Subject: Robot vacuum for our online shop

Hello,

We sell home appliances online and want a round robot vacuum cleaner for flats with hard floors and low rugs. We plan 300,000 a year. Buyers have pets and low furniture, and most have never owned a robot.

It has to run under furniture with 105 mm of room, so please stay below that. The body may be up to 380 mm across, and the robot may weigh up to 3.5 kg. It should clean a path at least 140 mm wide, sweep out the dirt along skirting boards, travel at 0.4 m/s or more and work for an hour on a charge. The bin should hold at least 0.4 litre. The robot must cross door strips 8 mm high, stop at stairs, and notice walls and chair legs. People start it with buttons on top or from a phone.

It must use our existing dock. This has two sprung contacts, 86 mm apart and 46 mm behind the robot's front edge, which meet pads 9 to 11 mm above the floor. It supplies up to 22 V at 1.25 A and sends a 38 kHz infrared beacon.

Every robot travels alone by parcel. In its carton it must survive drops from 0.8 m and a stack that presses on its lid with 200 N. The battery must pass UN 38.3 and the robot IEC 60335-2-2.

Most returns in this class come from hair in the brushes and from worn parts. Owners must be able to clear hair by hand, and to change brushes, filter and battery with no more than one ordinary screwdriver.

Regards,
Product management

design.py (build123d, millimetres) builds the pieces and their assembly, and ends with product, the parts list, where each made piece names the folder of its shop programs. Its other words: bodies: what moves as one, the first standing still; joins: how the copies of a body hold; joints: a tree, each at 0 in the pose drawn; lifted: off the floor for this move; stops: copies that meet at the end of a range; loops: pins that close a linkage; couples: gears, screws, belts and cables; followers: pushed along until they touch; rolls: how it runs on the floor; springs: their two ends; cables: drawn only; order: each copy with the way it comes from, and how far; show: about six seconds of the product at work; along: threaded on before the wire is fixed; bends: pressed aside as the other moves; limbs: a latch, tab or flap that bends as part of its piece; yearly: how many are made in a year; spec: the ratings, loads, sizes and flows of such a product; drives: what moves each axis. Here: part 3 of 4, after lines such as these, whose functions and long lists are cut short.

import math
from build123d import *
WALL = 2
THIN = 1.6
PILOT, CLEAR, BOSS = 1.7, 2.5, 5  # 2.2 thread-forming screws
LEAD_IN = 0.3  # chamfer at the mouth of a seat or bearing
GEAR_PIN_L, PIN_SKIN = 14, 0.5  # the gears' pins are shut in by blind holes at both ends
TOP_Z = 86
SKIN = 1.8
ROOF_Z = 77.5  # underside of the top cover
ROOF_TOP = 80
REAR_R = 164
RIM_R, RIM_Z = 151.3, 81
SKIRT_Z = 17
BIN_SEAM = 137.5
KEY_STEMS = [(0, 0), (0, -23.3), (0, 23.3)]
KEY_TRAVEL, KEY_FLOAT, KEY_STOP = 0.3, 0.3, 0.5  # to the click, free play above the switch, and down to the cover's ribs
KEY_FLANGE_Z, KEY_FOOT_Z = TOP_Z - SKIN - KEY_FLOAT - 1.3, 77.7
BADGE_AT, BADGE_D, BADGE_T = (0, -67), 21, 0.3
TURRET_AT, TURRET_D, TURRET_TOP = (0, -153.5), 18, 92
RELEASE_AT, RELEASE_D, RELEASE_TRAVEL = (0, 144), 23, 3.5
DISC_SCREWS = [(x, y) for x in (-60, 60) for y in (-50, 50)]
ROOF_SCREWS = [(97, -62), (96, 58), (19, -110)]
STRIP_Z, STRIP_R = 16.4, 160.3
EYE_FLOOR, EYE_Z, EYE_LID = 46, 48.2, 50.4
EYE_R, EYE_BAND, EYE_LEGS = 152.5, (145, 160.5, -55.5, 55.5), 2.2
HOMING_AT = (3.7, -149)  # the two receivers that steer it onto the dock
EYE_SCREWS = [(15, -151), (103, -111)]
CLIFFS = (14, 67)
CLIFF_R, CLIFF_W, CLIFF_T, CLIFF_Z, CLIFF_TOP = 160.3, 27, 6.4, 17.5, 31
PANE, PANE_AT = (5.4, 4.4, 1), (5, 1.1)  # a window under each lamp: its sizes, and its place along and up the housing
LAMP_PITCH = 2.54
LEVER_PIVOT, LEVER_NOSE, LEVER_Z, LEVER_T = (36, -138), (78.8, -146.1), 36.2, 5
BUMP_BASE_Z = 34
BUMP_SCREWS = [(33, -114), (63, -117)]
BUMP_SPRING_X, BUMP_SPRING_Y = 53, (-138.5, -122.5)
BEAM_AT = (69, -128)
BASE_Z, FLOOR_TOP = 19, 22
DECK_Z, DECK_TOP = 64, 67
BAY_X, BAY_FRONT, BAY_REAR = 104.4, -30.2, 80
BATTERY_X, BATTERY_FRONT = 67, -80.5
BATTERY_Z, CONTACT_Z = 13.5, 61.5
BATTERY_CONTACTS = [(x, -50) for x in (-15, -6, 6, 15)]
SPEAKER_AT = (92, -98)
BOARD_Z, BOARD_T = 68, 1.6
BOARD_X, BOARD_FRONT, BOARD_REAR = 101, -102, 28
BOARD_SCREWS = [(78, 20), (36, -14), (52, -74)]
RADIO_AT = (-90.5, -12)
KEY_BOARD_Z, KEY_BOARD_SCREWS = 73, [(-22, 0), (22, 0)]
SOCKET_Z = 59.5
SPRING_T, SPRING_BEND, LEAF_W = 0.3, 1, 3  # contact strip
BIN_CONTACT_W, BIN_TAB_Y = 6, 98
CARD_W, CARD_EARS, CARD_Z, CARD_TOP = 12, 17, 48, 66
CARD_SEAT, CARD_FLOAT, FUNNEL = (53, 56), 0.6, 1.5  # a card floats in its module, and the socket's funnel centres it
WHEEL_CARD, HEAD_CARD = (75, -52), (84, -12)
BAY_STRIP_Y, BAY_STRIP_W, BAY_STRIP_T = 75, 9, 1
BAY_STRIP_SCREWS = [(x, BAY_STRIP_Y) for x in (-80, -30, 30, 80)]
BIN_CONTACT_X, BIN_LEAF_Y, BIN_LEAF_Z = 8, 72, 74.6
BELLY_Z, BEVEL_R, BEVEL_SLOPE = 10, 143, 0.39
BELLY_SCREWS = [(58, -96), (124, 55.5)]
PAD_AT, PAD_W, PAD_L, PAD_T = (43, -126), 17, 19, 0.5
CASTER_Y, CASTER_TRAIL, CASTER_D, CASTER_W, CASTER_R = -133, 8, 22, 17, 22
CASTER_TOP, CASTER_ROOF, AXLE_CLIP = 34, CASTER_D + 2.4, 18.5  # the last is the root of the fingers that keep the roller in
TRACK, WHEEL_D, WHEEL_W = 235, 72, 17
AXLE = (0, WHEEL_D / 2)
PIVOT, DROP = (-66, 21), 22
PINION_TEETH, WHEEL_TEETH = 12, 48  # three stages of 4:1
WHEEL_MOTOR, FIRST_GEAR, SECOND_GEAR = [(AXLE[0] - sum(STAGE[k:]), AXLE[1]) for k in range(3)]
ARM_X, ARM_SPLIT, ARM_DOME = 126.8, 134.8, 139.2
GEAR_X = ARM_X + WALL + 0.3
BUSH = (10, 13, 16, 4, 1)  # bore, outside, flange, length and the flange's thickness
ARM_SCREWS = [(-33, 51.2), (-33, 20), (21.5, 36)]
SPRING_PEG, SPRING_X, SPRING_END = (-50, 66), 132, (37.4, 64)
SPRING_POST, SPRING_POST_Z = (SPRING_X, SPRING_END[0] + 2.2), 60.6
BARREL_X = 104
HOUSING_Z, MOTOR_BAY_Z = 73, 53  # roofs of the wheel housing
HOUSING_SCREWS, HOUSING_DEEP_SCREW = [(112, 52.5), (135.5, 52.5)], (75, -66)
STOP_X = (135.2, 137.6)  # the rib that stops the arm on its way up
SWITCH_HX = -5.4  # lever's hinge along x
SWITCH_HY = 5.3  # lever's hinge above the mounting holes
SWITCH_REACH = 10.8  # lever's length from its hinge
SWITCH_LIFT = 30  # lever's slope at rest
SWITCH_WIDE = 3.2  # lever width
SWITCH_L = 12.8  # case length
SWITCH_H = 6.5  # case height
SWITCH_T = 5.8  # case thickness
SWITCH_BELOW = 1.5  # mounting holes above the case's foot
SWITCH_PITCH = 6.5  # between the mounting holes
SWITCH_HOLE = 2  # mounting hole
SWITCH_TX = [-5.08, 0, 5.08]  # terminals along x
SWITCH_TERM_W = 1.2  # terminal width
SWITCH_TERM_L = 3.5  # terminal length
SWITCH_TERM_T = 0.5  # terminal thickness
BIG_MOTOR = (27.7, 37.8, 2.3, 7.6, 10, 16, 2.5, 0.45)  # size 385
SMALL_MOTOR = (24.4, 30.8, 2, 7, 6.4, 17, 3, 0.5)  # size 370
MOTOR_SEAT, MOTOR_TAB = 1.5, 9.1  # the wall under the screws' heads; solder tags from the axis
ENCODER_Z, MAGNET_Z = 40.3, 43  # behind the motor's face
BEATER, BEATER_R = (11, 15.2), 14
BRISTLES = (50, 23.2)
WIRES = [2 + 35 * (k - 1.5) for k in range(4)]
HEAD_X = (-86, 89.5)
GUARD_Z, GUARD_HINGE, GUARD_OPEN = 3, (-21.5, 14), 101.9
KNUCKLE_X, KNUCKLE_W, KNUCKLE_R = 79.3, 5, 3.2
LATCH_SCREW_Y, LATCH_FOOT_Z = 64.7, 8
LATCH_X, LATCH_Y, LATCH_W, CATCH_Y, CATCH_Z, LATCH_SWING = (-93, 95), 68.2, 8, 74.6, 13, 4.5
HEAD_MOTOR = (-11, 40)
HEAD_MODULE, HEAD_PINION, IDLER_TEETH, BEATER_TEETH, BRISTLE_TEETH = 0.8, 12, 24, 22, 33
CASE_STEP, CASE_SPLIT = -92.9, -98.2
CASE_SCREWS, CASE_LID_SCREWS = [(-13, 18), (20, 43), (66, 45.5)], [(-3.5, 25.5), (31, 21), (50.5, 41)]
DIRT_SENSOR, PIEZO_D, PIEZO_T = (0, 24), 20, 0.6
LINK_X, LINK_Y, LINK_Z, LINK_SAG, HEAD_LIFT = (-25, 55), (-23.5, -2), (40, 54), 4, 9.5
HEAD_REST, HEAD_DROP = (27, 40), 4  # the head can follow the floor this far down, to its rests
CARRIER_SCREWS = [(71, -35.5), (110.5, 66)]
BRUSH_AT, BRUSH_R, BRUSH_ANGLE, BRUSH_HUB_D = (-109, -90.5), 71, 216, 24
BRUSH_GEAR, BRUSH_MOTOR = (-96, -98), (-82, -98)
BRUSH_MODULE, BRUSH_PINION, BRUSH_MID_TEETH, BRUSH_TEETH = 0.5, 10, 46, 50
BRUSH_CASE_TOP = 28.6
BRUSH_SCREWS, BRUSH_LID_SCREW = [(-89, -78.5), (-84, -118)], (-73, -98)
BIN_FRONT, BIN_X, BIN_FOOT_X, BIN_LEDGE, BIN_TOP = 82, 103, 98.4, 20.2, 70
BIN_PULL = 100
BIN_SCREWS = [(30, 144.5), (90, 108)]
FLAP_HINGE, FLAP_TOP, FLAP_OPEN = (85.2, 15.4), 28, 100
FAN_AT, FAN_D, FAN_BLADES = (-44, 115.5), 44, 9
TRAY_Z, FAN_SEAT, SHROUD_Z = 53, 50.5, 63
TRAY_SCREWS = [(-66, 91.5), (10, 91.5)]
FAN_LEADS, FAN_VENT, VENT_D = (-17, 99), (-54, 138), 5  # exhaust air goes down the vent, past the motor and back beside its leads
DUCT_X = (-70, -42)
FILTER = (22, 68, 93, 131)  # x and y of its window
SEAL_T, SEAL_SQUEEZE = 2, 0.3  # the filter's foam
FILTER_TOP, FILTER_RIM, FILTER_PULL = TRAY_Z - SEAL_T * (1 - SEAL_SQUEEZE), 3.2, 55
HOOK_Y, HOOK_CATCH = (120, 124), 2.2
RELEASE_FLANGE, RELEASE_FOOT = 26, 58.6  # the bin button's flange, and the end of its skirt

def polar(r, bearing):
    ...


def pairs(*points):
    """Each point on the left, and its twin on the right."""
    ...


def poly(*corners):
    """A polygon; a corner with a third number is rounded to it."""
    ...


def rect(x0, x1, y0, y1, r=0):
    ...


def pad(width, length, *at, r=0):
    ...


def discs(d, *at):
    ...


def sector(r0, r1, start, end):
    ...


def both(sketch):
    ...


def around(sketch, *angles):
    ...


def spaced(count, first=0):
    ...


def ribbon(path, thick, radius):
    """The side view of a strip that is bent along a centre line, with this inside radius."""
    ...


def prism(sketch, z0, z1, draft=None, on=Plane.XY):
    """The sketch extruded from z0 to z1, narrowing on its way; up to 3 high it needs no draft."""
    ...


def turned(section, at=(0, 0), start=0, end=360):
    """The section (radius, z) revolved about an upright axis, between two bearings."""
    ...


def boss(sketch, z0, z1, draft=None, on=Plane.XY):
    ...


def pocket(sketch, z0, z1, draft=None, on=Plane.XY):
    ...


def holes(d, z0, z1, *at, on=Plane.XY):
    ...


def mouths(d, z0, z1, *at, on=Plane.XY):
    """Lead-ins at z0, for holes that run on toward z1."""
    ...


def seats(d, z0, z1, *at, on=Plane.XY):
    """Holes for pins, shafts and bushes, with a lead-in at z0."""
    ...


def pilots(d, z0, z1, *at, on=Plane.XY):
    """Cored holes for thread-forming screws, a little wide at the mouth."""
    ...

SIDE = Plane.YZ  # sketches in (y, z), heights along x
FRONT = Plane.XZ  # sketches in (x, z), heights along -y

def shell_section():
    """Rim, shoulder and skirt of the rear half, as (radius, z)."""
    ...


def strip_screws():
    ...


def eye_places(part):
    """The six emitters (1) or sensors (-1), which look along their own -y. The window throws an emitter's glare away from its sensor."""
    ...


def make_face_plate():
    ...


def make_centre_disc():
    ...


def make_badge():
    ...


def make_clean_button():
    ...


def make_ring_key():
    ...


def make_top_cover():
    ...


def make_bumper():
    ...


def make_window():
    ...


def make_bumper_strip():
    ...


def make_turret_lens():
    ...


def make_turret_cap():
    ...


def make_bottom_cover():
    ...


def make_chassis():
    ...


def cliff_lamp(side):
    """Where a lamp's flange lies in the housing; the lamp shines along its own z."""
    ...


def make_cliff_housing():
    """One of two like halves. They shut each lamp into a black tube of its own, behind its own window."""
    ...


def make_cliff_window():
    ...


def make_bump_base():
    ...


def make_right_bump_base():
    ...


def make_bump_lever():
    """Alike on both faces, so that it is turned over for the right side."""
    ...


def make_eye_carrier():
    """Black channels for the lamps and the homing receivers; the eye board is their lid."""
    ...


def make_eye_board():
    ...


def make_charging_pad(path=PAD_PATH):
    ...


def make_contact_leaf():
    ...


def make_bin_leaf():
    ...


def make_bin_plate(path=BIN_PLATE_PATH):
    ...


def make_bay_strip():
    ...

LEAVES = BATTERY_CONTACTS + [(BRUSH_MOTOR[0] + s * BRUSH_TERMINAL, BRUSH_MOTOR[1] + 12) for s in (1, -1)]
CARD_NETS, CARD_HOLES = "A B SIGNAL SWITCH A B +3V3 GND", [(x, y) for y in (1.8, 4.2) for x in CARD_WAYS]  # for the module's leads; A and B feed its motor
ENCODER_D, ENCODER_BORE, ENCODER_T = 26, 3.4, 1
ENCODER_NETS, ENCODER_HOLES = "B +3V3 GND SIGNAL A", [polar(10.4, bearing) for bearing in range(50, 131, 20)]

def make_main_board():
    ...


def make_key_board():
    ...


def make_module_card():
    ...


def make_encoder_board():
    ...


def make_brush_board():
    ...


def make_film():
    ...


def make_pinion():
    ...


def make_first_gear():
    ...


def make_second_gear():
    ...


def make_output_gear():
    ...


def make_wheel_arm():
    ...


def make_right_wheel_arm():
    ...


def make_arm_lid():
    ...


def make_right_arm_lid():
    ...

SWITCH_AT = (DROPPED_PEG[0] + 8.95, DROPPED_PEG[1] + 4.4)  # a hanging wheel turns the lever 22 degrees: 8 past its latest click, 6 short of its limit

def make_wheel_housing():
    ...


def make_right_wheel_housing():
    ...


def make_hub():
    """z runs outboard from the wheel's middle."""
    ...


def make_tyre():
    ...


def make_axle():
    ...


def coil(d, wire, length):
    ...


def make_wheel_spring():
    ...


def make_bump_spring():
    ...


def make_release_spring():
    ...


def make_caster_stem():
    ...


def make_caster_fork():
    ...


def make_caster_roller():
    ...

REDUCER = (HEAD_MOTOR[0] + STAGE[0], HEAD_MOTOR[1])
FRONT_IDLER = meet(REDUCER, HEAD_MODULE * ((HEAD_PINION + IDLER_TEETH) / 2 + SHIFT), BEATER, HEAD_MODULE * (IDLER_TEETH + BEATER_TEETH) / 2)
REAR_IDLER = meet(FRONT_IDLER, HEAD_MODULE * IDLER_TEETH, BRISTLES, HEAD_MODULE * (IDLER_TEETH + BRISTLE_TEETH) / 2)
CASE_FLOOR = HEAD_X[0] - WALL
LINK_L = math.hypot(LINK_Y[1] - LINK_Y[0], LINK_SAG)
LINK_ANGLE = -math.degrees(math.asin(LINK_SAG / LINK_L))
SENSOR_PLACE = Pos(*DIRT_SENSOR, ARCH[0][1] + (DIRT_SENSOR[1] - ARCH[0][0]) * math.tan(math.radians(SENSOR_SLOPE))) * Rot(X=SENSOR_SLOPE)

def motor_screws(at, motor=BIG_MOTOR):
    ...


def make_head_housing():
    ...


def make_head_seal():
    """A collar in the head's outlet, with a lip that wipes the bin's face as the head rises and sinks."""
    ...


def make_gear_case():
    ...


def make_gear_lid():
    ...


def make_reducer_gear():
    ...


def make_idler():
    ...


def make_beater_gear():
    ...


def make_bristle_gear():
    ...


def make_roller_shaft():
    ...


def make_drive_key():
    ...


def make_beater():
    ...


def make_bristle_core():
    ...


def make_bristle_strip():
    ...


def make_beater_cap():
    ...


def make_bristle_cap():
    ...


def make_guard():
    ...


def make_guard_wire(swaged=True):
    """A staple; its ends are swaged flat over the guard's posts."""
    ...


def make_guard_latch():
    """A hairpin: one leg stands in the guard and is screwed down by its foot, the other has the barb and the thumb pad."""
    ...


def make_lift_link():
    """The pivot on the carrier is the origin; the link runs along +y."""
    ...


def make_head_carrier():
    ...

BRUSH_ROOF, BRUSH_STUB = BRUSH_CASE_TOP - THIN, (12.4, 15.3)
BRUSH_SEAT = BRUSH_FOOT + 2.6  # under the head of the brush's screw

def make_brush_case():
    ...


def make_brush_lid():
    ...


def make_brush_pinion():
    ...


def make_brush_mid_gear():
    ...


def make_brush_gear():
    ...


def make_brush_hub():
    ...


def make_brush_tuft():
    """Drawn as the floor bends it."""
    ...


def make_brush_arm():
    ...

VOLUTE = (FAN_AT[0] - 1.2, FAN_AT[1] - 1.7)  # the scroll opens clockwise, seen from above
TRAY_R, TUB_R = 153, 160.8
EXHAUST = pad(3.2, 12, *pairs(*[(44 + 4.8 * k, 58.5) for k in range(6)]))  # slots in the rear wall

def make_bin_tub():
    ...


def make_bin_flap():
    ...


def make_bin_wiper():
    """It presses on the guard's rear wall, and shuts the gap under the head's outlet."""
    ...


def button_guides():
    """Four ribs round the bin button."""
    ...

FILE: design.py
def make_bin_cover():
    top = BIN_TOP + WALL
    tongue = lambda inset: poly((0, 115.2 + 1.9 * inset, 16.4 - inset), (33, 167.6 + 1.9 * inset), (-33, 167.6 + 1.9 * inset)) & discs(2 * (RIM_R + 2 + inset))
    rear = prism(sector(100, 200, BIN_SEAM + 0.25, 359.75 - BIN_SEAM), SKIRT_Z, RIM_Z, 0.55)
    with BuildPart() as part:
        boss(rect(-BIN_X, BIN_X, BIN_FRONT, 170) & discs(2 * RIM_R + 2), BIN_TOP, top)
        add(turned(shell_section() + poly((RIM_R - 0.15, BIN_TOP), (RIM_R + 1.75, BIN_TOP), (RIM_R + 1.9, RIM_Z - 1), (RIM_R, RIM_Z - 1))) & rear)
        # Dams that close the hollow shoulder at the tub's sides and at the latch
        shoulder = turned(poly((RIM_R + 1, BIN_TOP), (REAR_R - 1.7, BIN_TOP), (REAR_R - 1.7, RIM_Z - 1, 8.9), (RIM_R + 1, RIM_Z - 1)), start=90, end=270)
        add(prism(pad(1.4, 70, *pairs((BIN_X - 1.2, 135), (14.2, 135))), RIM_Z, BIN_TOP) & shoulder)
        boss(tongue(0), BIN_TOP, RIM_Z)
        pocket(tongue(1.7), BIN_TOP, RIM_Z - WALL)
        boss(button_guides(), RIM_Z - WALL, BIN_TOP)  # their ends stop the button's flange on all sides of its spring
        pocket(discs(RELEASE_D + 0.3, RELEASE_AT), BIN_TOP, RIM_Z)
        pocket(discs(RELEASE_D + 3.4, RELEASE_AT), RIM_Z, RIM_Z - 0.8, 65)  # a dished rim round the button
        pocket(poly((BIN_FRONT, top - 1.2), (BIN_FRONT + 3, top), (BIN_FRONT, top)), -14, 14, 0, SIDE)  # a ramp for the contact leaves
        pocket(rect(-9.3, 9.3, HOOK_Y[0] - 0.3, HOOK_Y[1] + 0.3), BIN_TOP, top)
        pocket(pad(BIN_CONTACT_W + 0.2, PAD_T + 0.5, *pairs((BIN_CONTACT_X, BIN_TAB_Y))), BIN_TOP, top)
        for places, z in ((pairs(BIN_SCREWS[0]) + TRAY_SCREWS, TRAY_Z + THIN), (pairs(BIN_SCREWS[1]), TRAY_Z)):
            boss(discs(BOSS, *places), BIN_TOP, z)
            pilots(PILOT, z, z + 9.5, *places)
        pocket(EXHAUST, -170, -140, 0, FRONT)
    return part.part


def make_bin_button():
    r, under = RELEASE_D / 2, BIN_TOP - THIN
    with BuildPart() as part:
        with BuildSketch(Plane.XZ):
            with BuildLine():
                RadiusArc((0, RIM_Z - 0.6), (r - 1.5, RIM_Z + 0.4), -60)
                Polyline((r - 1.5, RIM_Z + 0.4), (r - 0.15, RIM_Z), (r, under), (r - 0.12, RELEASE_FOOT + 0.5), (r - 0.4, RELEASE_FOOT), (r - 1.35, RELEASE_FOOT), (r - 1.65, RIM_Z - 2.2), (0, RIM_Z - 2.2), (0, RIM_Z - 0.6))
            make_face()
        revolve(axis=Axis.Z)
        y0, y1 = (y - RELEASE_AT[1] for y in HOOK_Y)
        boss((discs(RELEASE_FLANGE) & rect(-20, 20, -20, r + 0.7)) + rect(-9, 9, y0, -5) - discs(RELEASE_D - 2), under, BIN_TOP)
        boss(both(rect(5, 6.2, y0 + 0.5, -8)) - discs(RELEASE_D - 2), under, under - 3)  # ribs under the arm
        tip = ROOF_Z + HOOK_CATCH
        add(prism(rect(-9, 9, y0, y1), BIN_TOP, tip) - prism(poly((y0 - 1, tip - 4.2), (y1 - 0.5, tip + 0.3), (y0 - 1, tip + 0.3)), -10, 10, 0, SIDE))
        boss(discs(4.4), RIM_Z - 2.2, BIN_TOP)
    return part.part


def volute_plan(grow):
    return discs(50 + 2 * grow, VOLUTE) + rect(DUCT_X[0] - grow, DUCT_X[1] + grow, VOLUTE[1], 170)


def tray_plan(inset):
    return rect(inset - 75, 75 - inset, 86 + inset, 170) & discs(2 * (TRAY_R - inset))


def make_fan_tray():
    floor = TRAY_Z + THIN
    with BuildPart() as part:
        boss(tray_plan(0), TRAY_Z, BIN_TOP)
        pocket(tray_plan(THIN), BIN_TOP, floor)
        pocket(rect(DUCT_X[0] - THIN, DUCT_X[1] + THIN, 128, 170), BIN_TOP, SHROUD_Z)
        boss(volute_plan(THIN) & discs(2 * (TUB_R - 2.3)), TRAY_Z, SHROUD_Z)
        pocket(volute_plan(0), SHROUD_Z, floor)
        boss(rect(-15, 15, 107, 170) & discs(2 * (TUB_R - 2.3)), TRAY_Z, BIN_TOP)  # the latch's own room
        pocket(rect(-13.4, 13.4, 108.6, 170) & discs(2 * (TUB_R - 4)), BIN_TOP, floor)
        boss(discs(4.4, RELEASE_AT), floor, BIN_TOP - RELEASE_TRAVEL)
        guide = BIN_TOP - THIN - RELEASE_TRAVEL - 0.5  # ribs guide the button's skirt, so that it can't tip
        add(prism(button_guides() & pad(28, 27.4, RELEASE_AT), floor, guide) - prism(discs(RELEASE_D + 0.25, RELEASE_AT), guide, floor))
        boss(discs(27.4, FAN_AT), TRAY_Z, FAN_SEAT)
        pocket(discs(24.2, FAN_AT), floor, FAN_SEAT + THIN)
        seats(SMALL_MOTOR[4] + 0.1, FAN_SEAT, floor, FAN_AT)
        holes(SMALL_MOTOR[6] + 0.3, FAN_SEAT, floor, *motor_screws(FAN_AT, SMALL_MOTOR))
        holes(CLEAR, TRAY_Z, floor, *pairs(BIN_SCREWS[0]), *TRAY_SCREWS)
        holes(VENT_D, TRAY_Z, floor, FAN_LEADS, FAN_VENT)
        pocket(rect(*FILTER, 2), TRAY_Z, floor)
        # Rails and a stop for the filter, which slides in through the mouth
        x0, x1, y0, y1 = FILTER
        out, lip = FILTER_RIM + 0.3, FILTER_TOP - THIN
        rail = lambda x, s: poly((x + s * (out + THIN), TRAY_Z), (x + s * out, TRAY_Z), (x + s * out, lip), (x + s * 0.6, lip), (x + s * 0.6, lip - THIN), (x + s * (out + THIN - 0.1), lip - THIN))
        boss(rail(x0, -1) + rail(x1, 1), -y0, -y1, 0, FRONT)
        boss(rect(x0 + 12, x1 - 12, y1 + FILTER_RIM, y1 + FILTER_RIM + THIN), TRAY_Z, lip)
    return part.part


def make_fan_shroud():
    duct = rect(DUCT_X[0] - 1.3, DUCT_X[1] + 1.3, 128, 170)
    with BuildPart() as part:
        boss((volute_plan(1.3) & tray_plan(THIN + 0.2)) + (duct & discs(2 * (TUB_R - 2.5))) - discs(22, FAN_AT), SHROUD_Z, SHROUD_Z + 1.5)
        boss((volute_plan(-0.1) - volute_plan(-1.3)) & rect(-170, 170, 0, VOLUTE[1]), SHROUD_Z, SHROUD_Z - 0.8)  # a step that locates it for welding
        boss(duct & (discs(2 * TRAY_R - 0.4) - discs(2 * (TRAY_R - THIN))), SHROUD_Z + 1.5, BIN_TOP)
        boss(rect(DUCT_X[0] + 0.3, DUCT_X[1] - 0.3, 128, 170) & (discs(2 * TUB_R) - discs(2 * TUB_R - 5.6)), SHROUD_Z, BIN_TOP)  # fills the tub's notch, so that no exhaust gets back in
    return part.part


def make_impeller():
    r = FAN_D / 2
    with BuildPart() as part:
        boss(discs(FAN_D), 4.7, 6.1)
        boss(discs(6), 4.7, 2.4)
        boss(discs(6), 6.1, 8)
        blade = (discs(29.2, (12.5, 13.2)) - discs(27, (12.5, 13.2))) & rect(9.5, 30, -5, 5) & discs(2 * r - 0.6)  # swept back for turning clockwise
        boss(around(blade, *spaced(FAN_BLADES)), 6.1, SHROUD_Z - FAN_SEAT - 0.6, 1.5)
        seats(SMALL_MOTOR[2] - 0.08, 2.4, SMALL_MOTOR[3])  # blind: it stops on the shaft's end
    return part.part


def filter_plan(grow):
    x0, x1, y0, y1 = FILTER
    return rect(x0 - grow, x1 + grow, y0 - grow, y1 + grow, max(2 + grow, 0.5))


def make_filter_frame():
    x0, x1, y0, y1 = FILTER
    lip, edge = FILTER_TOP - THIN, y1 + FILTER_RIM
    with BuildPart() as part:
        boss(filter_plan(FILTER_RIM), lip, FILTER_TOP)
        pocket(poly((edge - 2, lip), (edge + 0.2, lip), (edge + 0.2, lip + 0.8)), x0 - 5, x1 + 5, 0, SIDE)  # lead-in to the rails
        boss(filter_plan(0), lip, FILTER_TOP - 7)
        boss(pad(16, 1.4, ((x0 + x1) / 2, y0 + 0.9)), FILTER_TOP - 7, FILTER_TOP - 12)  # finger tab
        pocket(filter_plan(-1.4), FILTER_TOP, FILTER_TOP - 5.8)
        pocket(filter_plan(-3) - pad(2, 60, *[(x0 + k * (x1 - x0) / 3, (y0 + y1) / 2) for k in (1, 2)]), FILTER_TOP - 5.8, FILTER_TOP - 7)
    return part.part


def make_filter_seal():
    with BuildPart() as part:
        boss(filter_plan(FILTER_RIM) - filter_plan(0.1), 0, SEAL_T)
    return part.part


# Bought parts


def make_filter_medium():
    with BuildPart() as part:
        boss(filter_plan(-1.5), FILTER_TOP - 5.8, FILTER_TOP - 0.1, 0)
        for x in range(FILTER[0] + 5, FILTER[1] - 3, 4):  # pleats
            pocket(poly((x - 1.6, FILTER_TOP), (x, FILTER_TOP - 4.8), (x + 1.6, FILTER_TOP)), -FILTER[2] - 2.5, 2.5 - FILTER[3], 0, FRONT)
    return part.part


def motor_can(motor, through=False):
    d, length, shaft, _, nose, centres, thread, _ = motor
    with BuildPart() as part:
        add(turned(poly((0, 2), (nose / 2, 2), (nose / 2, 0), (d / 2, 0, 0.9), (d / 2, 5 - length), (d / 2 - 0.5, 5 - length), (d / 2 - 0.5, -length), (3.2, -length), (3.2, -length - (ENCODER_Z - length if through else 1.5)), (0, -length - (ENCODER_Z - length if through else 1.5)))))
        holes(shaft + 0.04, 2, -length - 5 if through else 2 - length)
        holes(thread, 0, -6, *pairs((centres / 2, 0)))
        if motor is BIG_MOTOR:
            boss(pad(2.8, 0.4, (0, MOTOR_TAB), (0, -MOTOR_TAB)), -length, -length - 5, 0)
        else:
            boss(pad(3.4, 1.6, (0, MOTOR_TAB), (0, -MOTOR_TAB)), -length, -length - 0.5, 0)
            boss(pad(2, 0.4, (0, MOTOR_TAB), (0, -MOTOR_TAB)), -length, -length - 3, 0)
    return part.part


def rod(d, z0, z1):
    with BuildPart() as part:
        boss(discs(d), z0, z1, 0)
        chamfer(part.edges().filter_by(GeomType.CIRCLE), min(d, z1 - z0) / 10)
    return part.part


def grooved(d, length, z0, z1):
    """Three grooves throw up ridges 0.15 to 0.2 proud, which bed into the plastic; drawn as fitted."""
    with BuildPart() as part:
        add(rod(d, 0, length))
        pocket(around(poly((d / 2 - 0.3, 0), (d / 2 + 0.1, -0.2), (d / 2 + 0.1, 0.2)), *spaced(3)), z0, z1, 0)
    return part.part


def sleeve(outer, inner, length):
    return coil(outer, (outer - inner) / 2, length)


def make_bush():
    inner, outer, flange, length, thick = BUSH
    with BuildPart() as part:
        add(turned(poly((inner / 2, 0), (outer / 2 - LEAD_IN, 0), (outer / 2, LEAD_IN), (outer / 2, length - thick), (flange / 2, length - thick), (flange / 2, length), (inner / 2, length))))
        mouths(inner, length, 0)
    return part.part


def screw(d, length, head_d, head_h, tip=0):
    with BuildPart() as part:
        add(turned(poly((0, head_h), (head_d * 0.33, head_h), (head_d / 2, head_h * 0.5), (head_d / 2, 0), (d / 2, 0), (d / 2, (tip or 0.3) - length), (0.25 if tip else d / 2 - 0.3, -length), (0, -length))))
        pocket(pad(head_d * 0.55, 0.5) + pad(0.5, head_d * 0.55), head_h, head_h * 0.4)
    return part.part


def lamp(bent=False):
    """It shines along z; bent legs turn toward +y."""
    leg = ribbon([(0, 0), (0, -EYE_LEGS), (EYE_LID + BOARD_T + 0.8 - EYE_Z, -EYE_LEGS)], 0.5, 0.3) if bent else rect(-0.25, 0.25, -4, 0)
    with BuildPart() as part:
        add(turned(poly((0, 0), (1.9, 0), (1.9, 1), (1.5, 1), (1.5, 5.2, 1.4), (0, 5.2))))
        for side in (1, -1):
            boss(leg, side * (LAMP_PITCH / 2 - 0.2), side * (LAMP_PITCH / 2 + 0.2), 0, SIDE)
    return part.part


def make_receiver():
    with BuildPart() as part:
        add(turned(poly((0, 77), (3.45, 77), (3.45, 80), (2.2, 80), (2.2, 81.8, 1.7), (0, 81.8))))
        boss(pad(0.5, 0.5, *pairs((0, 0), (2, 0))), 77, 75)
    return part.part


def make_homing_receiver():
    with BuildPart() as part:
        boss(pad(5.3, 2.9), 0, -3.65, 0)
        boss(discs(2.6, (0, -1.8)), 1.45, 2.4, 25, FRONT)
    return part.part


def make_interrupter():
    with BuildPart() as part:
        boss(pad(12, 5), -2.5, 6.5, 0)
        pocket(pad(4, 5), 0, 6.5, 0)
    return part.part


def switch_body(width, length, height, plunger, depth):
    with BuildPart() as part:
        boss(pad(width, length), 0, height, 0)
        holes(plunger + 0.1, height, height - depth)
    return part.part


def make_switch_case():
    top = SWITCH_H - SWITCH_BELOW
    with BuildPart() as case:
        with Locations((0, top - SWITCH_H / 2, SWITCH_T / 2)):
            Box(SWITCH_L, SWITCH_H, SWITCH_T)
        chamfer(case.edges().filter_by(Axis.Z), 0.4)
        with Locations((-SWITCH_PITCH / 2, 0, SWITCH_T / 2), (SWITCH_PITCH / 2, 0, SWITCH_T / 2)):
            Cylinder(SWITCH_HOLE / 2, SWITCH_T, mode=Mode.SUBTRACT)
        with Locations((SWITCH_HX, SWITCH_HY, SWITCH_T / 2)):
            Cylinder(0.65, SWITCH_WIDE + 0.2, mode=Mode.SUBTRACT)  # groove for the lever's hinge
        with BuildSketch(Plane.XY.offset(SWITCH_T - 1.2)):
            with Locations((0, top - SWITCH_H / 2)):
                Rectangle(SWITCH_L, SWITCH_H)
                Rectangle(SWITCH_L - 0.4, SWITCH_H - 0.4, mode=Mode.SUBTRACT)
        extrude(amount=0.15, mode=Mode.SUBTRACT)  # joint of case and cover
    return case.part


def make_switch_lever():
    with BuildPart() as lever:
        with Locations(Location((SWITCH_HX, SWITCH_HY, SWITCH_T / 2), (0, 0, SWITCH_LIFT))):
            Cylinder(0.6, SWITCH_WIDE)  # the hinge, which turns the wiper inside
            with Locations((SWITCH_REACH / 2, 0, 0)):
                Box(SWITCH_REACH, 0.3, SWITCH_WIDE)
    return lever.part


def make_switch_terminals():
    with BuildPart() as tabs:
        with Locations(*[(x, -SWITCH_BELOW - SWITCH_TERM_L / 2, SWITCH_T / 2) for x in SWITCH_TX]):
            Box(SWITCH_TERM_T, SWITCH_TERM_L, SWITCH_TERM_W)
    return tabs.part


def make_socket():
    with BuildPart() as part:
        boss(pad(CARD_W + 4, 5.4), 0, BOARD_Z - SOCKET_Z, 0)
        pocket(pad(CARD_W + 0.2, BOARD_T + 0.1), 0, CARD_TOP - SOCKET_Z + 0.5, 0)
        pocket(pad(CARD_W + 0.2 + 2 * FUNNEL, BOARD_T + 0.1 + 2 * FUNNEL), 0, FUNNEL + 0.1, 45)
    return part.part


def make_radio():
    """Its aerial lies toward -x, beside the screening can."""
    with BuildPart() as part:
        boss(pad(20, 18), 0, 0.8, 0)
        boss(rect(-4, 9.2, -8.2, 8.2), 0.8, 3.2, 0)
    return part.part


def make_speaker():
    with BuildPart() as part:
        add(turned(poly((0, 1.4), (6, 1.4), (12, 0), (14, 0), (14, 2), (11, 3.2), (6.75, 3.2), (6.75, 5), (0, 5))))
    return part.part


def make_battery():
    with BuildPart() as part:
        boss(rect(0.7 - BATTERY_X, BATTERY_X - 0.7, BATTERY_FRONT + 0.7, BAY_FRONT - WALL - 0.7, 4), BATTERY_Z, CONTACT_Z - 0.3, 0)
        fillet(part.faces().sort_by(Axis.Z)[-1].edges(), 3)
        boss(pad(6, 9, *[(x, y - 12) for x, y in BATTERY_CONTACTS]), CONTACT_Z - 0.3, CONTACT_Z)
    return part.part


# Places

SIDES = (1, -1)
FLIP = Rot(X=180)
PLUGS = {"speaker": 85, "left far cliff": 71, "left near cliff": 56, "left bump": 40, "dock": 7, "right bump": -5, "eyes": -41, "right near cliff": -63, "right far cliff": -78}  # x along the board's front edge
EYE_PLUG, TURRET_PLUG, EYE_PLUG_Z = (150.5, -23.5), (0, -151.5), EYE_LID + BOARD_T + 2.6  # on the eye board: radius and bearing, and x and y
REAR_PLUGS = {"fan": -40, "keys": 36}
PLUG_Z = BOARD_Z + BOARD_T + 2.6
SWITCH_X = STOP_X[1] + SWITCH_T / 2
TACT_H = 2.5


def across(side, x, at, spin=0):
    """A piece whose z points to this side of the robot, x out from the middle, at (y, z), turned by spin about +x."""
    return Plane((side * x, *at), x_dir=(0, math.cos(math.radians(spin)), math.sin(math.radians(spin))), z_dir=(side, 0, 0)).location


def along(start, end):
    return Plane(start, z_dir=Vector(end) - Vector(start)).location


def meshed(at, teeth, mate_at, mate_teeth, mate_spin):
    """The turn that sets a gear's teeth between its mate's."""
    line = math.degrees(math.atan2(at[1] - mate_at[1], at[0] - mate_at[0]))
    return line + 180 + 180 / teeth - (mate_spin - line) * mate_teeth / teeth


SECOND_SPIN = meshed(SECOND_GEAR, PINION_TEETH, AXLE, WHEEL_TEETH, 0)
FIRST_SPIN = meshed(FIRST_GEAR, PINION_TEETH, SECOND_GEAR, WHEEL_TEETH, SECOND_SPIN)
PINION_SPIN = meshed(WHEEL_MOTOR, PINION_TEETH, FIRST_GEAR, WHEEL_TEETH, FIRST_SPIN)
REAR_SPIN = meshed(REAR_IDLER, IDLER_TEETH, BRISTLES, BRISTLE_TEETH, 0)
FRONT_SPIN = meshed(FRONT_IDLER, IDLER_TEETH, REAR_IDLER, IDLER_TEETH, REAR_SPIN)
BEATER_SPIN = meshed(BEATER, BEATER_TEETH, FRONT_IDLER, IDLER_TEETH, FRONT_SPIN)
REDUCER_SPIN = meshed(REDUCER, HEAD_PINION, FRONT_IDLER, IDLER_TEETH, FRONT_SPIN)
HEAD_SPIN = meshed(HEAD_MOTOR, PINION_TEETH, REDUCER, WHEEL_TEETH, REDUCER_SPIN)
MID_SPIN = meshed(BRUSH_GEAR, BRUSH_PINION, BRUSH_AT, BRUSH_TEETH, BRUSH_ANGLE)
BRUSH_SPIN = meshed(BRUSH_MOTOR, BRUSH_PINION, BRUSH_GEAR, BRUSH_MID_TEETH, MID_SPIN)

down = lambda z, places: [Pos(*at, z) for at in places]
up = lambda z, places: [Pos(*at, z) * FLIP for at in places]
inward = lambda side, x, places: [across(side, x, at) for at in places]
BRUSH_MOTOR_PLACE = Pos(*BRUSH_MOTOR, BRUSH_CASE_TOP) * FLIP * Rot(Z=90)
FAN_MOTOR_PLACE = Pos(*FAN_AT, FAN_SEAT) * Rot(Z=90)
BRUSH_PLACE = Pos(*BRUSH_AT) * Rot(Z=BRUSH_ANGLE)
ROLLER_PLACES = [across(1, 0, BEATER, BEATER_SPIN), across(1, 0, BRISTLES)]
CLIFF_PLACES = [Rot(Z=s * a) * Pos(0, -CLIFF_R, CLIFF_Z) for a in CLIFFS for s in SIDES]
CARD_PLACES = [Pos(*at, CARD_Z) * Rot(Z=a) * Pos(0, BOARD_T / 2) * Rot(X=90) for at, a in zip([*pairs(WHEEL_CARD), HEAD_CARD], (90, -90, 180))]
ENCODER_PLACES = [across(-s, ENCODER_Z - ARM_X, WHEEL_MOTOR, 90) for s in SIDES]
LINK_ENDS = [(y, z - sag) for z in LINK_Z for y, sag in zip(LINK_Y, (0, LINK_SAG))]

# Screws and pins by size, and by what each group holds
FIXINGS = {
    "Screw 22 short": {
        "strip": up(STRIP_Z + 1.1, strip_screws()),
        "bay strip": up(DECK_Z - BAY_STRIP_T, BAY_STRIP_SCREWS),
        "bump": down(BUMP_BASE_Z + WALL, pairs(*BUMP_SCREWS)),
        "left lever": down(LEVER_Z + LEVER_T + 0.7, [LEVER_PIVOT]),
        "right lever": down(LEVER_Z + LEVER_T + 0.7, pairs(LEVER_PIVOT)[1:]),
        "leaves": down(BIN_LEAF_Z + SPRING_T, pairs((BIN_CONTACT_X, BIN_LEAF_Y))),
        "board": down(BOARD_Z + BOARD_T, pairs(*BOARD_SCREWS)),
        "disc": up(ROOF_Z + 0.4, DISC_SCREWS),
        "keys": up(KEY_BOARD_Z, KEY_BOARD_SCREWS),
        "left lid": inward(1, ARM_SPLIT + THIN, ARM_SCREWS),
        "right lid": inward(-1, ARM_SPLIT + THIN, ARM_SCREWS),
        "left spring": up(SPRING_POST_Z - 0.5, [SPRING_POST]),
        "right spring": up(SPRING_POST_Z - 0.5, pairs(SPRING_POST)[1:]),
        "latches": down(LATCH_FOOT_Z + THIN, [(x, LATCH_SCREW_Y) for x in LATCH_X]),
        "gear case": inward(-1, -CASE_FLOOR, CASE_SCREWS),
        "gear lid": inward(-1, SKIN - CASE_SPLIT - 0.6, CASE_LID_SCREWS),
        "brush lid": up(BASE_Z - THIN, [BRUSH_LID_SCREW]),
        "tray": up(TRAY_Z, TRAY_SCREWS),
    },
    "Screw 22 long": {
        "brush module": up(BASE_Z - THIN, BRUSH_SCREWS),
        "bin": up(TRAY_Z - WALL, pairs(*BIN_SCREWS)),
    },
    "Screw 22 extra long": {"eyes": down(EYE_LID + BOARD_T, pairs(*EYE_SCREWS))},
    "Washer": {
        "left washer": down(LEVER_Z + LEVER_T + 0.2, [LEVER_PIVOT]),
        "right washer": down(LEVER_Z + LEVER_T + 0.2, pairs(LEVER_PIVOT)[1:]),
        "left keeper": up(SPRING_POST_Z, [SPRING_POST]),
        "right keeper": up(SPRING_POST_Z, pairs(SPRING_POST)[1:]),
    },
    "Screw 29 middle": {"roof": down(ROOF_TOP, pairs(*ROOF_SCREWS)), "deep": up(MOTOR_BAY_Z, pairs(HOUSING_DEEP_SCREW)), "brush": up(BRUSH_SEAT, [BRUSH_AT])},
    "Screw 29 long": {
        "belly": up(BASE_Z - WALL, pairs(*BELLY_SCREWS)),
        "housings": up(BASE_Z - WALL, pairs(*HOUSING_SCREWS)),
        "carrier": up(BASE_Z - WALL, pairs(*CARRIER_SCREWS)),
    },
    "Motor screw": {
        "left motor": inward(1, ARM_X + MOTOR_SEAT, motor_screws(WHEEL_MOTOR)),
        "right motor": inward(-1, ARM_X + MOTOR_SEAT, motor_screws(WHEEL_MOTOR)),
        "head motor": inward(-1, MOTOR_SEAT - HEAD_X[0], motor_screws(HEAD_MOTOR)),
    },
    "Small motor screw": {
        "brush motor": up(BRUSH_ROOF, motor_screws(BRUSH_MOTOR, SMALL_MOTOR)),
        "fan motor": down(FAN_SEAT + THIN, motor_screws(FAN_AT, SMALL_MOTOR)),
    },
    "Gear pin": {
        "left pins": inward(1, ARM_X + PIN_SKIN, [FIRST_GEAR, SECOND_GEAR]),
        "right pins": inward(-1, ARM_X + PIN_SKIN, [FIRST_GEAR, SECOND_GEAR]),
        "head pins": inward(-1, PIN_SKIN - HEAD_X[0], [REDUCER, FRONT_IDLER, REAR_IDLER]),
    },
    "Short pin": {
        "brush pin": down(BASE_Z - THIN + PIN_SKIN, [BRUSH_GEAR]),
    },
    "Hinge pin": {
        "guard pins": [across(-s, -KNUCKLE_X - KNUCKLE_W, GUARD_HINGE) for s in SIDES],
        "flap pins": [across(s, BIN_FOOT_X - 10.1, FLAP_HINGE) for s in SIDES],
    },
    "Link pin": {
        "left links": inward(1, LINK_X[1] - 8, LINK_ENDS),
        "right links": inward(-1, -LINK_X[0] - 8, LINK_ENDS),
    },
}


def fixings(size):
    return [place for places in FIXINGS[size].values() for place in places]


if __name__ == "__main__":
    ring_key, bump_lever, interrupter, homing_receiver = make_ring_key(), make_bump_lever(), make_interrupter(), make_homing_receiver()
    cliff_housing, cliff_window, infrared_lamp, bent_lamp = make_cliff_housing(), make_cliff_window(), lamp(), lamp(bent=True)
    charging_pad, contact_leaf, bin_leaf, bin_plate, socket, module_card = make_charging_pad(), make_contact_leaf(), make_bin_leaf(), make_bin_plate(), make_socket(), make_module_card()
    pinion, first_gear, second_gear, output_gear, idler = make_pinion(), make_first_gear(), make_second_gear(), make_output_gear(), make_idler()
    hub, tyre, axle, wheel_spring, bump_spring, encoder_board = make_hub(), make_tyre(), make_axle(), make_wheel_spring(), make_bump_spring(), make_encoder_board()
    roller_shaft, drive_key, bristle_strip, guard_wire, guard_latch, lift_link = make_roller_shaft(), make_drive_key(), make_bristle_strip(), make_guard_wire(), make_guard_latch(), make_lift_link()
    brush_arm, brush_tuft, wheel_motor, small_motor = make_brush_arm(), make_brush_tuft(), motor_can(BIG_MOTOR, through=True), motor_can(SMALL_MOTOR)
    wheel_shaft, small_shaft = rod(BIG_MOTOR[2], -MAGNET_Z - 2.2, BIG_MOTOR[3]), rod(SMALL_MOTOR[2], 2.2 - SMALL_MOTOR[1], SMALL_MOTOR[3])
    tact_body, tact_plunger = switch_body(6, 6, TACT_H, 3, 1 + KEY_TRAVEL), rod(3, TACT_H - 1, KEY_FOOT_Z - KEY_BOARD_Z - BOARD_T)
    drop_body, drop_lever, drop_terminals = make_switch_case(), make_switch_lever(), make_switch_terminals()
    magnet, bush, gear_pin, short_pin = sleeve(14, BIG_MOTOR[2] + 0.04, 2), make_bush(), rod(2, 0, GEAR_PIN_L), rod(2, 0, 10)
    pivot_pin, hinge_pin, link_pin = grooved(3, 32, 8, 24), grooved(2, 10, 0, 5), grooved(3, 12, 0, 6)
    screw_22_short, screw_22_long, motor_screw = screw(2.2, 6.5, 4.2, 1.8, 1.7), screw(2.2, 9.5, 4.2, 1.8, 1.7), screw(2.5, 4, 5, 2.1)
    screw_29_middle, screw_29_long, washer = screw(2.9, 9.5, 5.5, 2.4, 2.3), screw(2.9, 13, 5.5, 2.4, 2.3), sleeve(6, 2.7, 0.5)
    screw_22_extra_long, small_motor_screw = screw(2.2, 13, 4.2, 1.8, 1.7), screw(3, 4, 5.6, 2.4)
    switch_places = [across(-1, -s * SWITCH_X - SWITCH_T / 2, SWITCH_AT, -90) for s in SIDES]
    assembly = Compound(children=[
        Location() * make_chassis(),  # Chassis-1
        Location() * make_top_cover(),  # Top cover-1
        Location() * make_face_plate(),  # Face plate-1
        Location() * make_centre_disc(),  # Centre disc-1
        Pos(*BADGE_AT, TOP_Z - BADGE_T) * make_badge(),  # Badge-1
        Location() * make_clean_button(),  # Clean button-1
        *[Rot(Z=a) * ring_key for a in spaced(2)],  # Ring key
        Location() * make_bottom_cover(),  # Bottom cover-1
        Location() * make_bumper(),  # Bumper-1
        Location() * make_window(),  # Window-1
        Location() * make_bumper_strip(),  # Bumper strip-1
        Pos(*TURRET_AT) * make_turret_lens(),  # Turret lens-1
        Pos(*TURRET_AT) * make_turret_cap(),  # Turret cap-1
        Pos(*TURRET_AT) * make_receiver(),  # Dock receiver-1
        *[place * Rot(Z=a) * cliff_housing for a in spaced(2) for place in CLIFF_PLACES],  # Cliff housing
        *[place * Pos(s * PANE_AT[0], 0, PANE_AT[1]) * cliff_window for s in SIDES for place in CLIFF_PLACES],  # Cliff window
        *[place * cliff_lamp(1) * infrared_lamp for place in CLIFF_PLACES],  # Cliff emitter
        *[place * cliff_lamp(-1) * infrared_lamp for place in CLIFF_PLACES],  # Cliff receiver
        Location() * make_eye_carrier(),  # Eye carrier-1
        Pos(0, 0, EYE_LID) * make_eye_board(),  # Eye board-1
        *[place * Rot(X=90) * bent_lamp for place in eye_places(1)],  # Proximity emitter
        *[place * Rot(X=90) * bent_lamp for place in eye_places(-1)],  # Proximity sensor
        *[Pos(*at, EYE_LID) * homing_receiver for at in pairs(HOMING_AT)],  # Homing receiver
        Location() * make_bump_base(),  # Left bump base-1
        Location() * make_right_bump_base(),  # Right bump base-1
        *[Pos(0, 0, LEVER_Z + LEVER_T / 2) * Rot(Y=a) * bump_lever for a in spaced(2)],  # Bump lever
        *[along(*[(s * BUMP_SPRING_X, y, LEVER_Z + LEVER_T / 2) for y in BUMP_SPRING_Y]) * bump_spring for s in SIDES],  # Bump spring
        *[Pos(*at, BUMP_BASE_Z + WALL) * interrupter for at in pairs(BEAM_AT)],  # Light barrier

        *[Pos(*at, BELLY_Z) * charging_pad for at in pairs(PAD_AT)],  # Charging pad
        Pos(*SPEAKER_AT, FLOOR_TOP) * make_speaker(),  # Speaker-1
        Pos(0, BAY_STRIP_Y, DECK_Z) * Rot(Z=-90) * make_bay_strip(),  # Bay strip-1
        *[Pos(*at, BIN_LEAF_Z) * bin_leaf for at in pairs((BIN_CONTACT_X, BIN_LEAF_Y))],  # Bin leaf
        Pos(0, 0, DECK_TOP) * make_film(),  # Film-1
        Pos(0, 0, BOARD_Z) * make_main_board(),  # Main board-1
        *[Pos(*at, BOARD_Z) * contact_leaf for at in LEAVES],  # Contact leaf
        *[Pos(*at, SOCKET_Z) * Rot(Z=a) * socket for at, a in zip([*pairs(WHEEL_CARD), HEAD_CARD], (90, 90, 0))],  # Module socket
        *[place * module_card for place in CARD_PLACES],  # Module card
        Pos(*RADIO_AT, BOARD_Z + BOARD_T) * make_radio(),  # Radio-1
        Pos(0, 0, KEY_BOARD_Z) * make_key_board(),  # Key board-1
        *[Pos(*at, KEY_BOARD_Z + BOARD_T) * tact_body for at in KEY_STEMS],  # Key switch
        *[Pos(*at, KEY_BOARD_Z + BOARD_T) * tact_plunger for at in KEY_STEMS],  # Key plunger
        Location() * make_battery(),  # Battery-1
        Location() * make_wheel_housing(),  # Left wheel housing-1
        Location() * make_right_wheel_housing(),  # Right wheel housing-1
        Location() * make_wheel_arm(),  # Left wheel arm-1
        Location() * make_right_wheel_arm(),  # Right wheel arm-1
        Location() * make_arm_lid(),  # Left arm lid-1
        Location() * make_right_arm_lid(),  # Right arm lid-1
        *[across(s, BARREL_X - 3.8, PIVOT) * pivot_pin for s in SIDES],  # Pivot pin
        *[along((s * SPRING_X, *SPRING_END), (s * SPRING_X, *SPRING_PEG)) * wheel_spring for s in SIDES],  # Wheel spring
        *[place * drop_body for place in switch_places],  # Drop switch
        *[place * drop_lever for place in switch_places],  # Drop lever
        *[place * drop_terminals for place in switch_places],  # Drop terminals
        *[across(s, ARM_X, WHEEL_MOTOR, 90) * wheel_motor for s in SIDES],  # Wheel motor
        *[across(s, ARM_X, WHEEL_MOTOR) * wheel_shaft for s in SIDES],  # Wheel motor shaft
        *[place * encoder_board for place in ENCODER_PLACES],  # Encoder board
        *[across(-s, MAGNET_Z - ARM_X, WHEEL_MOTOR) * magnet for s in SIDES],  # Encoder magnet
        *[place * pinion for place in [*[across(-s, -ARM_X - BIG_MOTOR[3], WHEEL_MOTOR, PINION_SPIN) for s in SIDES], across(1, HEAD_X[0] - BIG_MOTOR[3], HEAD_MOTOR, HEAD_SPIN)]],  # Pinion
        *[across(s, GEAR_X, FIRST_GEAR, FIRST_SPIN) * first_gear for s in SIDES],  # First gear
        *[across(s, GEAR_X, SECOND_GEAR, SECOND_SPIN) * second_gear for s in SIDES],  # Second gear
        *[across(s, GEAR_X, AXLE) * output_gear for s in SIDES],  # Output gear
        *[across(s, ARM_X - WALL, AXLE) * bush for s in SIDES],  # Output bush
        *[across(s, TRACK / 2, AXLE) * hub for s in SIDES],  # Hub
        *[across(s, TRACK / 2, AXLE) * tyre for s in SIDES],  # Tyre
        *[across(s, TRACK / 2 - 2, AXLE) * axle for s in SIDES],  # Axle
        Pos(0, CASTER_Y) * make_caster_fork(),  # Caster fork-1
        Pos(0, CASTER_Y, CASTER_ROOF) * make_caster_stem(),  # Caster stem-1
        across(1, 0, (CASTER_Y + CASTER_TRAIL, CASTER_D / 2)) * make_caster_roller(),  # Caster roller-1
        across(1, -12, (CASTER_Y + CASTER_TRAIL, CASTER_D / 2)) * grooved(3, 24, 8, 16),  # Caster axle-1
        Location() * make_head_carrier(),  # Head carrier-1
        *[Pos(0, LINK_Y[0], z) * Rot(X=LINK_ANGLE) * lift_link for z in LINK_Z],  # Lift link
        Location() * make_head_housing(),  # Head housing-1
        Location() * make_gear_case(),  # Gear case-1
        Location() * make_gear_lid(),  # Gear lid-1
        across(-1, -HEAD_X[0], HEAD_MOTOR, 90) * motor_can(BIG_MOTOR),  # Roller motor-1
        across(-1, -HEAD_X[0], HEAD_MOTOR) * rod(BIG_MOTOR[2], 2.2 - BIG_MOTOR[1], BIG_MOTOR[3]),  # Roller motor shaft-1
        across(-1, -CASE_FLOOR, REDUCER, REDUCER_SPIN) * make_reducer_gear(),  # Reducer gear-1
        *[across(-1, -CASE_FLOOR, at, spin) * idler for at, spin in ((FRONT_IDLER, FRONT_SPIN), (REAR_IDLER, REAR_SPIN))],  # Idler
        across(-1, -CASE_FLOOR, BEATER, BEATER_SPIN) * make_beater_gear(),  # Beater gear-1
        across(-1, -CASE_FLOOR, BRISTLES) * make_bristle_gear(),  # Bristle gear-1
        *[place * roller_shaft for place in ROLLER_PLACES],  # Roller shaft
        *[place * drive_key for place in ROLLER_PLACES],  # Drive key
        ROLLER_PLACES[0] * make_beater(),  # Beater-1
        ROLLER_PLACES[1] * make_bristle_core(),  # Bristle core-1
        *[ROLLER_PLACES[1] * Rot(Z=a) * bristle_strip for a in spaced(4)],  # Bristle strip
        across(1, 0, BEATER) * make_beater_cap(),  # Beater cap-1
        across(1, 0, BRISTLES) * make_bristle_cap(),  # Bristle cap-1
        Location() * make_guard(),  # Guard-1
        *[Pos(x, 0) * guard_wire for x in WIRES],  # Guard wire
        *[Pos(x, 0) * guard_latch for x in LATCH_X],  # Guard latch
        SENSOR_PLACE * rod(PIEZO_D, 0, PIEZO_T),  # Dirt sensor-1
        Location() * make_head_seal(),  # Head seal-1
        Location() * make_brush_case(),  # Brush case-1
        Location() * make_brush_lid(),  # Brush lid-1
        BRUSH_MOTOR_PLACE * small_motor,  # Brush motor-1
        BRUSH_MOTOR_PLACE * small_shaft,  # Brush motor shaft-1
        Pos(*BRUSH_MOTOR, CONTACT_Z - BOARD_T) * Rot(Z=90) * make_brush_board(),  # Brush board-1
        Pos(*BRUSH_MOTOR, BRUSH_CASE_TOP - SMALL_MOTOR[3]) * Rot(Z=BRUSH_SPIN) * make_brush_pinion(),  # Brush pinion-1
        Pos(*BRUSH_GEAR) * Rot(Z=MID_SPIN) * make_brush_mid_gear(),  # Brush mid gear-1
        BRUSH_PLACE * make_brush_gear(),  # Brush gear-1
        BRUSH_PLACE * make_brush_hub(),  # Brush hub-1
        *[BRUSH_PLACE * Rot(Z=a) * brush_arm for a in spaced(3)],  # Brush arm
        *[BRUSH_PLACE * Rot(Z=a) * brush_tuft for a in spaced(3)],  # Brush tuft
        Location() * make_bin_tub(),  # Bin tub-1
        Location() * make_bin_flap(),  # Bin flap-1
        Location() * make_bin_wiper(),  # Bin wiper-1
        Location() * make_bin_cover(),  # Bin cover-1
        Pos(*RELEASE_AT) * make_bin_button(),  # Bin button-1
        Pos(*RELEASE_AT, TRAY_Z + THIN) * make_release_spring(),  # Release spring-1
        *[Pos(*at, BIN_TOP + WALL) * bin_plate for at in pairs((BIN_CONTACT_X, BIN_TAB_Y))],  # Bin plate
        Location() * make_fan_tray(),  # Fan tray-1
        Location() * make_fan_shroud(),  # Fan shroud-1
        FAN_MOTOR_PLACE * small_motor,  # Fan motor-1
        FAN_MOTOR_PLACE * small_shaft,  # Fan motor shaft-1
        FAN_MOTOR_PLACE * make_impeller(),  # Impeller-1
        Location() * make_filter_frame(),  # Filter frame-1
        Location() * make_filter_medium(),  # Filter medium-1
        Pos(0, 0, FILTER_TOP) * make_filter_seal(),  # Filter seal-1
        *[place * screw_22_short for place in fixings("Screw 22 short")],  # Screw 22 short
        *[place * screw_22_long for place in fixings("Screw 22 long")],  # Screw 22 long
        *[place * screw_22_extra_long for place in fixings("Screw 22 extra long")],  # Screw 22 extra long
        *[place * washer for place in fixings("Washer")],  # Washer
        *[place * screw_29_middle for place in fixings("Screw 29 middle")],  # Screw 29 middle
        *[place * screw_29_long for place in fixings("Screw 29 long")],  # Screw 29 long
        *[place * motor_screw for place in fixings("Motor screw")],  # Motor screw
        *[place * small_motor_screw for place in fixings("Small motor screw")],  # Small motor screw
        *[place * gear_pin for place in fixings("Gear pin")],  # Gear pin
        *[place * short_pin for place in fixings("Short pin")],  # Short pin
        *[place * hinge_pin for place in fixings("Hinge pin")],  # Hinge pin
        *[place * link_pin for place in fixings("Link pin")],  # Link pin
    ])


# The product's description

UP, DOWN, LEFT, RIGHT, AHEAD, BEHIND = [0, 0, 1], [0, 0, -1], [1, 0, 0], [-1, 0, 0], [0, -1, 0], [0, 1, 0]
TWIN = [("red", 1), ("black", -1)]  # two leads side by side
HANDS = [("left", 1, 1), ("right", -1, 2)]  # name, side, and the number of its copies
BLACK, CHARCOAL, SILVER, GREY, SMOKED = "#1b1b1d plastic", "#38393b plastic", "#d2d2d0 paint", "#a9abad plastic", "#55555a plastic"
BLUE, YELLOW, WHITE, ACETAL = "#4660c8 plastic", "#f0cb14 plastic", "#eeeadc plastic", "acetal (POM)"
BIN_OUT = {"bin button": RELEASE_TRAVEL, "bin": BIN_PULL}
ARM_ROOT = BRUSH_PLACE * Rot(Z=240) * Pos(14, 0, 11.5)
DROP_ANGLE, LIFT_ANGLE = (math.degrees(math.asin((rise - LINK_SAG) / LINK_L)) - LINK_ANGLE for rise in (-HEAD_DROP, HEAD_LIFT))


def made(material, finish, *names, **more):
    return {name: {"folder": name.lower().replace(" ", "_"), "material": material, "finish": finish, **more} for name in names}


def bought(name, material, finish, grams, **more):
    return {"bought": name, "material": material, "finish": finish, "grams": grams, **more}


def motor(piece, size, name, grams, shaft_grams):
    centres, thread, pitch = size[5:]
    threads = [{"male": False, "d": thread, "pitch": pitch, "from": [x, 0, 0], "to": [x, 0, -3]} for x in (-centres / 2, centres / 2)]
    return {piece: bought(name, "steel", "zinc steel", grams, threads=threads), piece + " shaft": bought(name, "steel", "steel", shaft_grams)}


def copies(name, count):
    return [f"{name}-{k + 1}" for k in range(count)]


def held(*groups):
    """The copies of the screws or pins of these groups."""
    named = [(group, f"{size}-{k + 1}") for size, sets in FIXINGS.items() for k, group in enumerate(g for g, places in sets.items() for _ in places)]
    return [copy for group, copy in named if group in groups]


def joined(how, host, *parts):
    return [[part, host, how] for part in parts]


def put(names, way=None, travel=20, **more):
    return {"put": [names] if isinstance(names, str) else names, **({"from": way, "travel": travel} if way else {}), **more}


def group(name, *steps):
    return {"group": name, "steps": list(steps)}


def hinge(name, on, at, axis, **more):
    return {"name": name, "type": "hinge", "on": on, "moves": name, "at": list(at), "axis": axis, **more}


def slide(name, on, at, axis, travel, **more):
    return {"name": name, "type": "slide", "on": on, "moves": name, "at": list(at), "axis": axis, "range": [0, travel], **more}


def geared(follower, driver, ratio, *between):
    return {"follows": follower, "drive": driver, "ratio": -ratio, "between": list(between)}


def lead(d, colour, *points, body="frame"):
    """A cable through points; a point that begins with a name lies on that body."""
    spots = [Vector(p[-3:]) for p in points]
    ways = [((spots[min(k + 1, len(spots) - 1)] - here).normalized() if k + 1 < len(spots) else Vector()) + ((here - spots[k - 1]).normalized() if k else Vector()) for k, here in enumerate(spots)]
    return {"d": d, "finish": colour + " plastic", "through": [[p[0] if len(p) == 4 else body, list(spot), list(way.normalized())] for p, spot, way in zip(points, spots, ways)]}


def plugged(name, beside=0):
    return [(PLUGS[name] + beside, BOARD_FRONT - 5, PLUG_Z), (PLUGS[name] + beside, BOARD_FRONT, PLUG_Z)]


def on_card(n, net, *approach):
    """The last stretch of a lead, into its hole in a module's card. approach: points (along, up, out) from the hole."""
    hole = CARD_PLACES[n - 1] * Pos(*CARD_HOLES[CARD_NETS.split().index(net)], BOARD_T)
    return [("frame", *(hole * Pos(*at)).position) for at in (*approach, (0, 0, 0))]


def on_encoder(hand, n, net):
    """The first stretch of a lead, from its hole in the encoder board and past the magnet."""
    hole = ENCODER_PLACES[n - 1] * Pos(*ENCODER_HOLES[ENCODER_NETS.split().index(net)], ENCODER_T)
    return [(f"{hand} arm", *(hole * Pos(*at)).position) for at in ((0, 0, 0), (-0.5, 1.5 * SIDES[n - 1], 4.5))]


def wheel_module(hand, s, n):
    out, within, own = [s, 0, 0], [-s, 0, 0], hand.title()
    return [
        group(f"{hand} wheel", put(f"Hub-{n}"), put(f"Tyre-{n}", out)),
        group(f"{hand} drive", put([f"Wheel motor-{n}", f"Wheel motor shaft-{n}"]), put(f"Pinion-{n}", out, 8), put(f"Encoder board-{n}", within, 8), put(f"Encoder magnet-{n}", within, 5)),
        group(f"{hand} arm", put(f"{own} wheel arm-1"), put(f"Output bush-{n}", out, 14), put(f"@{hand} drive", within, 12), put(held(f"{hand} motor"), out), put(held(f"{hand} pins"), out),
              put(f"Output gear-{n}", out, 25), put(f"First gear-{n}", out), put(f"Second gear-{n}", out), put(f"{own} arm lid-1", out), put(held(f"{hand} lid"), out), put(f"@{hand} wheel", within, 12), put(f"Axle-{n}", within, 36)),
        group(f"{hand} module", put(f"{own} wheel housing-1"), put([f"Drop switch-{n}", f"Drop lever-{n}", f"Drop terminals-{n}"], UP, 24), put(f"Module card-{n}", BEHIND, 22), put(f"Wheel spring-{n}", DOWN, 60), put(held(f"{hand} keeper"), DOWN, 60), put(held(f"{hand} spring"), DOWN, 60),
              put(f"@{hand} arm", path=[[0, 5.6, 0], [0, 0, -70]]), put(f"Pivot pin-{n}", within, 65)),
        put(f"@{hand} module", DOWN, 80),
    ]


def cliff_unit(n, place):
    out = list(-place.y_axis.direction)
    parts = [f"Cliff emitter-{n}", f"Cliff receiver-{n}", f"Cliff window-{n}", f"Cliff window-{n + 4}"]
    return [group(f"cliff {n}", put(f"Cliff housing-{n}"), put(parts, out, 8), put(f"Cliff housing-{n + 4}", out, 8)), put(f"@cliff {n}", DOWN, 25)]


def bump_unit(hand, s, n):
    return [
        group(f"{hand} bump", put(f"{hand.title()} bump base-1"), put(f"Light barrier-{n}", UP, 10), put(f"Bump lever-{n}", UP, 10), put(f"Bump spring-{n}", path=[[0, 0, 10]]), put(held(f"{hand} washer"), UP, 10), put(held(f"{hand} lever"), UP, 10)),
        put(f"@{hand} bump", UP, 50),
    ]


def cliff_leads(name, bearing, way):
    """Four wires from the legs of a sensor's lamps to its own plug: the emitter's red and black on pins 1 and 2, the receiver's on 3 and 4."""
    place, s = Rot(Z=bearing) * Pos(0, -CLIFF_R, CLIFF_Z), math.copysign(1, bearing)
    leg = lambda part, twin: tuple((place * cliff_lamp(part) * Pos(twin * LAMP_PITCH / 2, 0, -3.8)).position)
    return [lead(0.8, colour, leg(part, twin), (*polar(CLIFF_R, bearing + part * 2.8), 35.5 + twin * 0.4 + part * s), *[(x, y, z + s * part * 0.8 + twin * 0.4) for x, y, z in way], *plugged(name, -2 * part - twin)) for part in SIDES for colour, twin in TWIN]
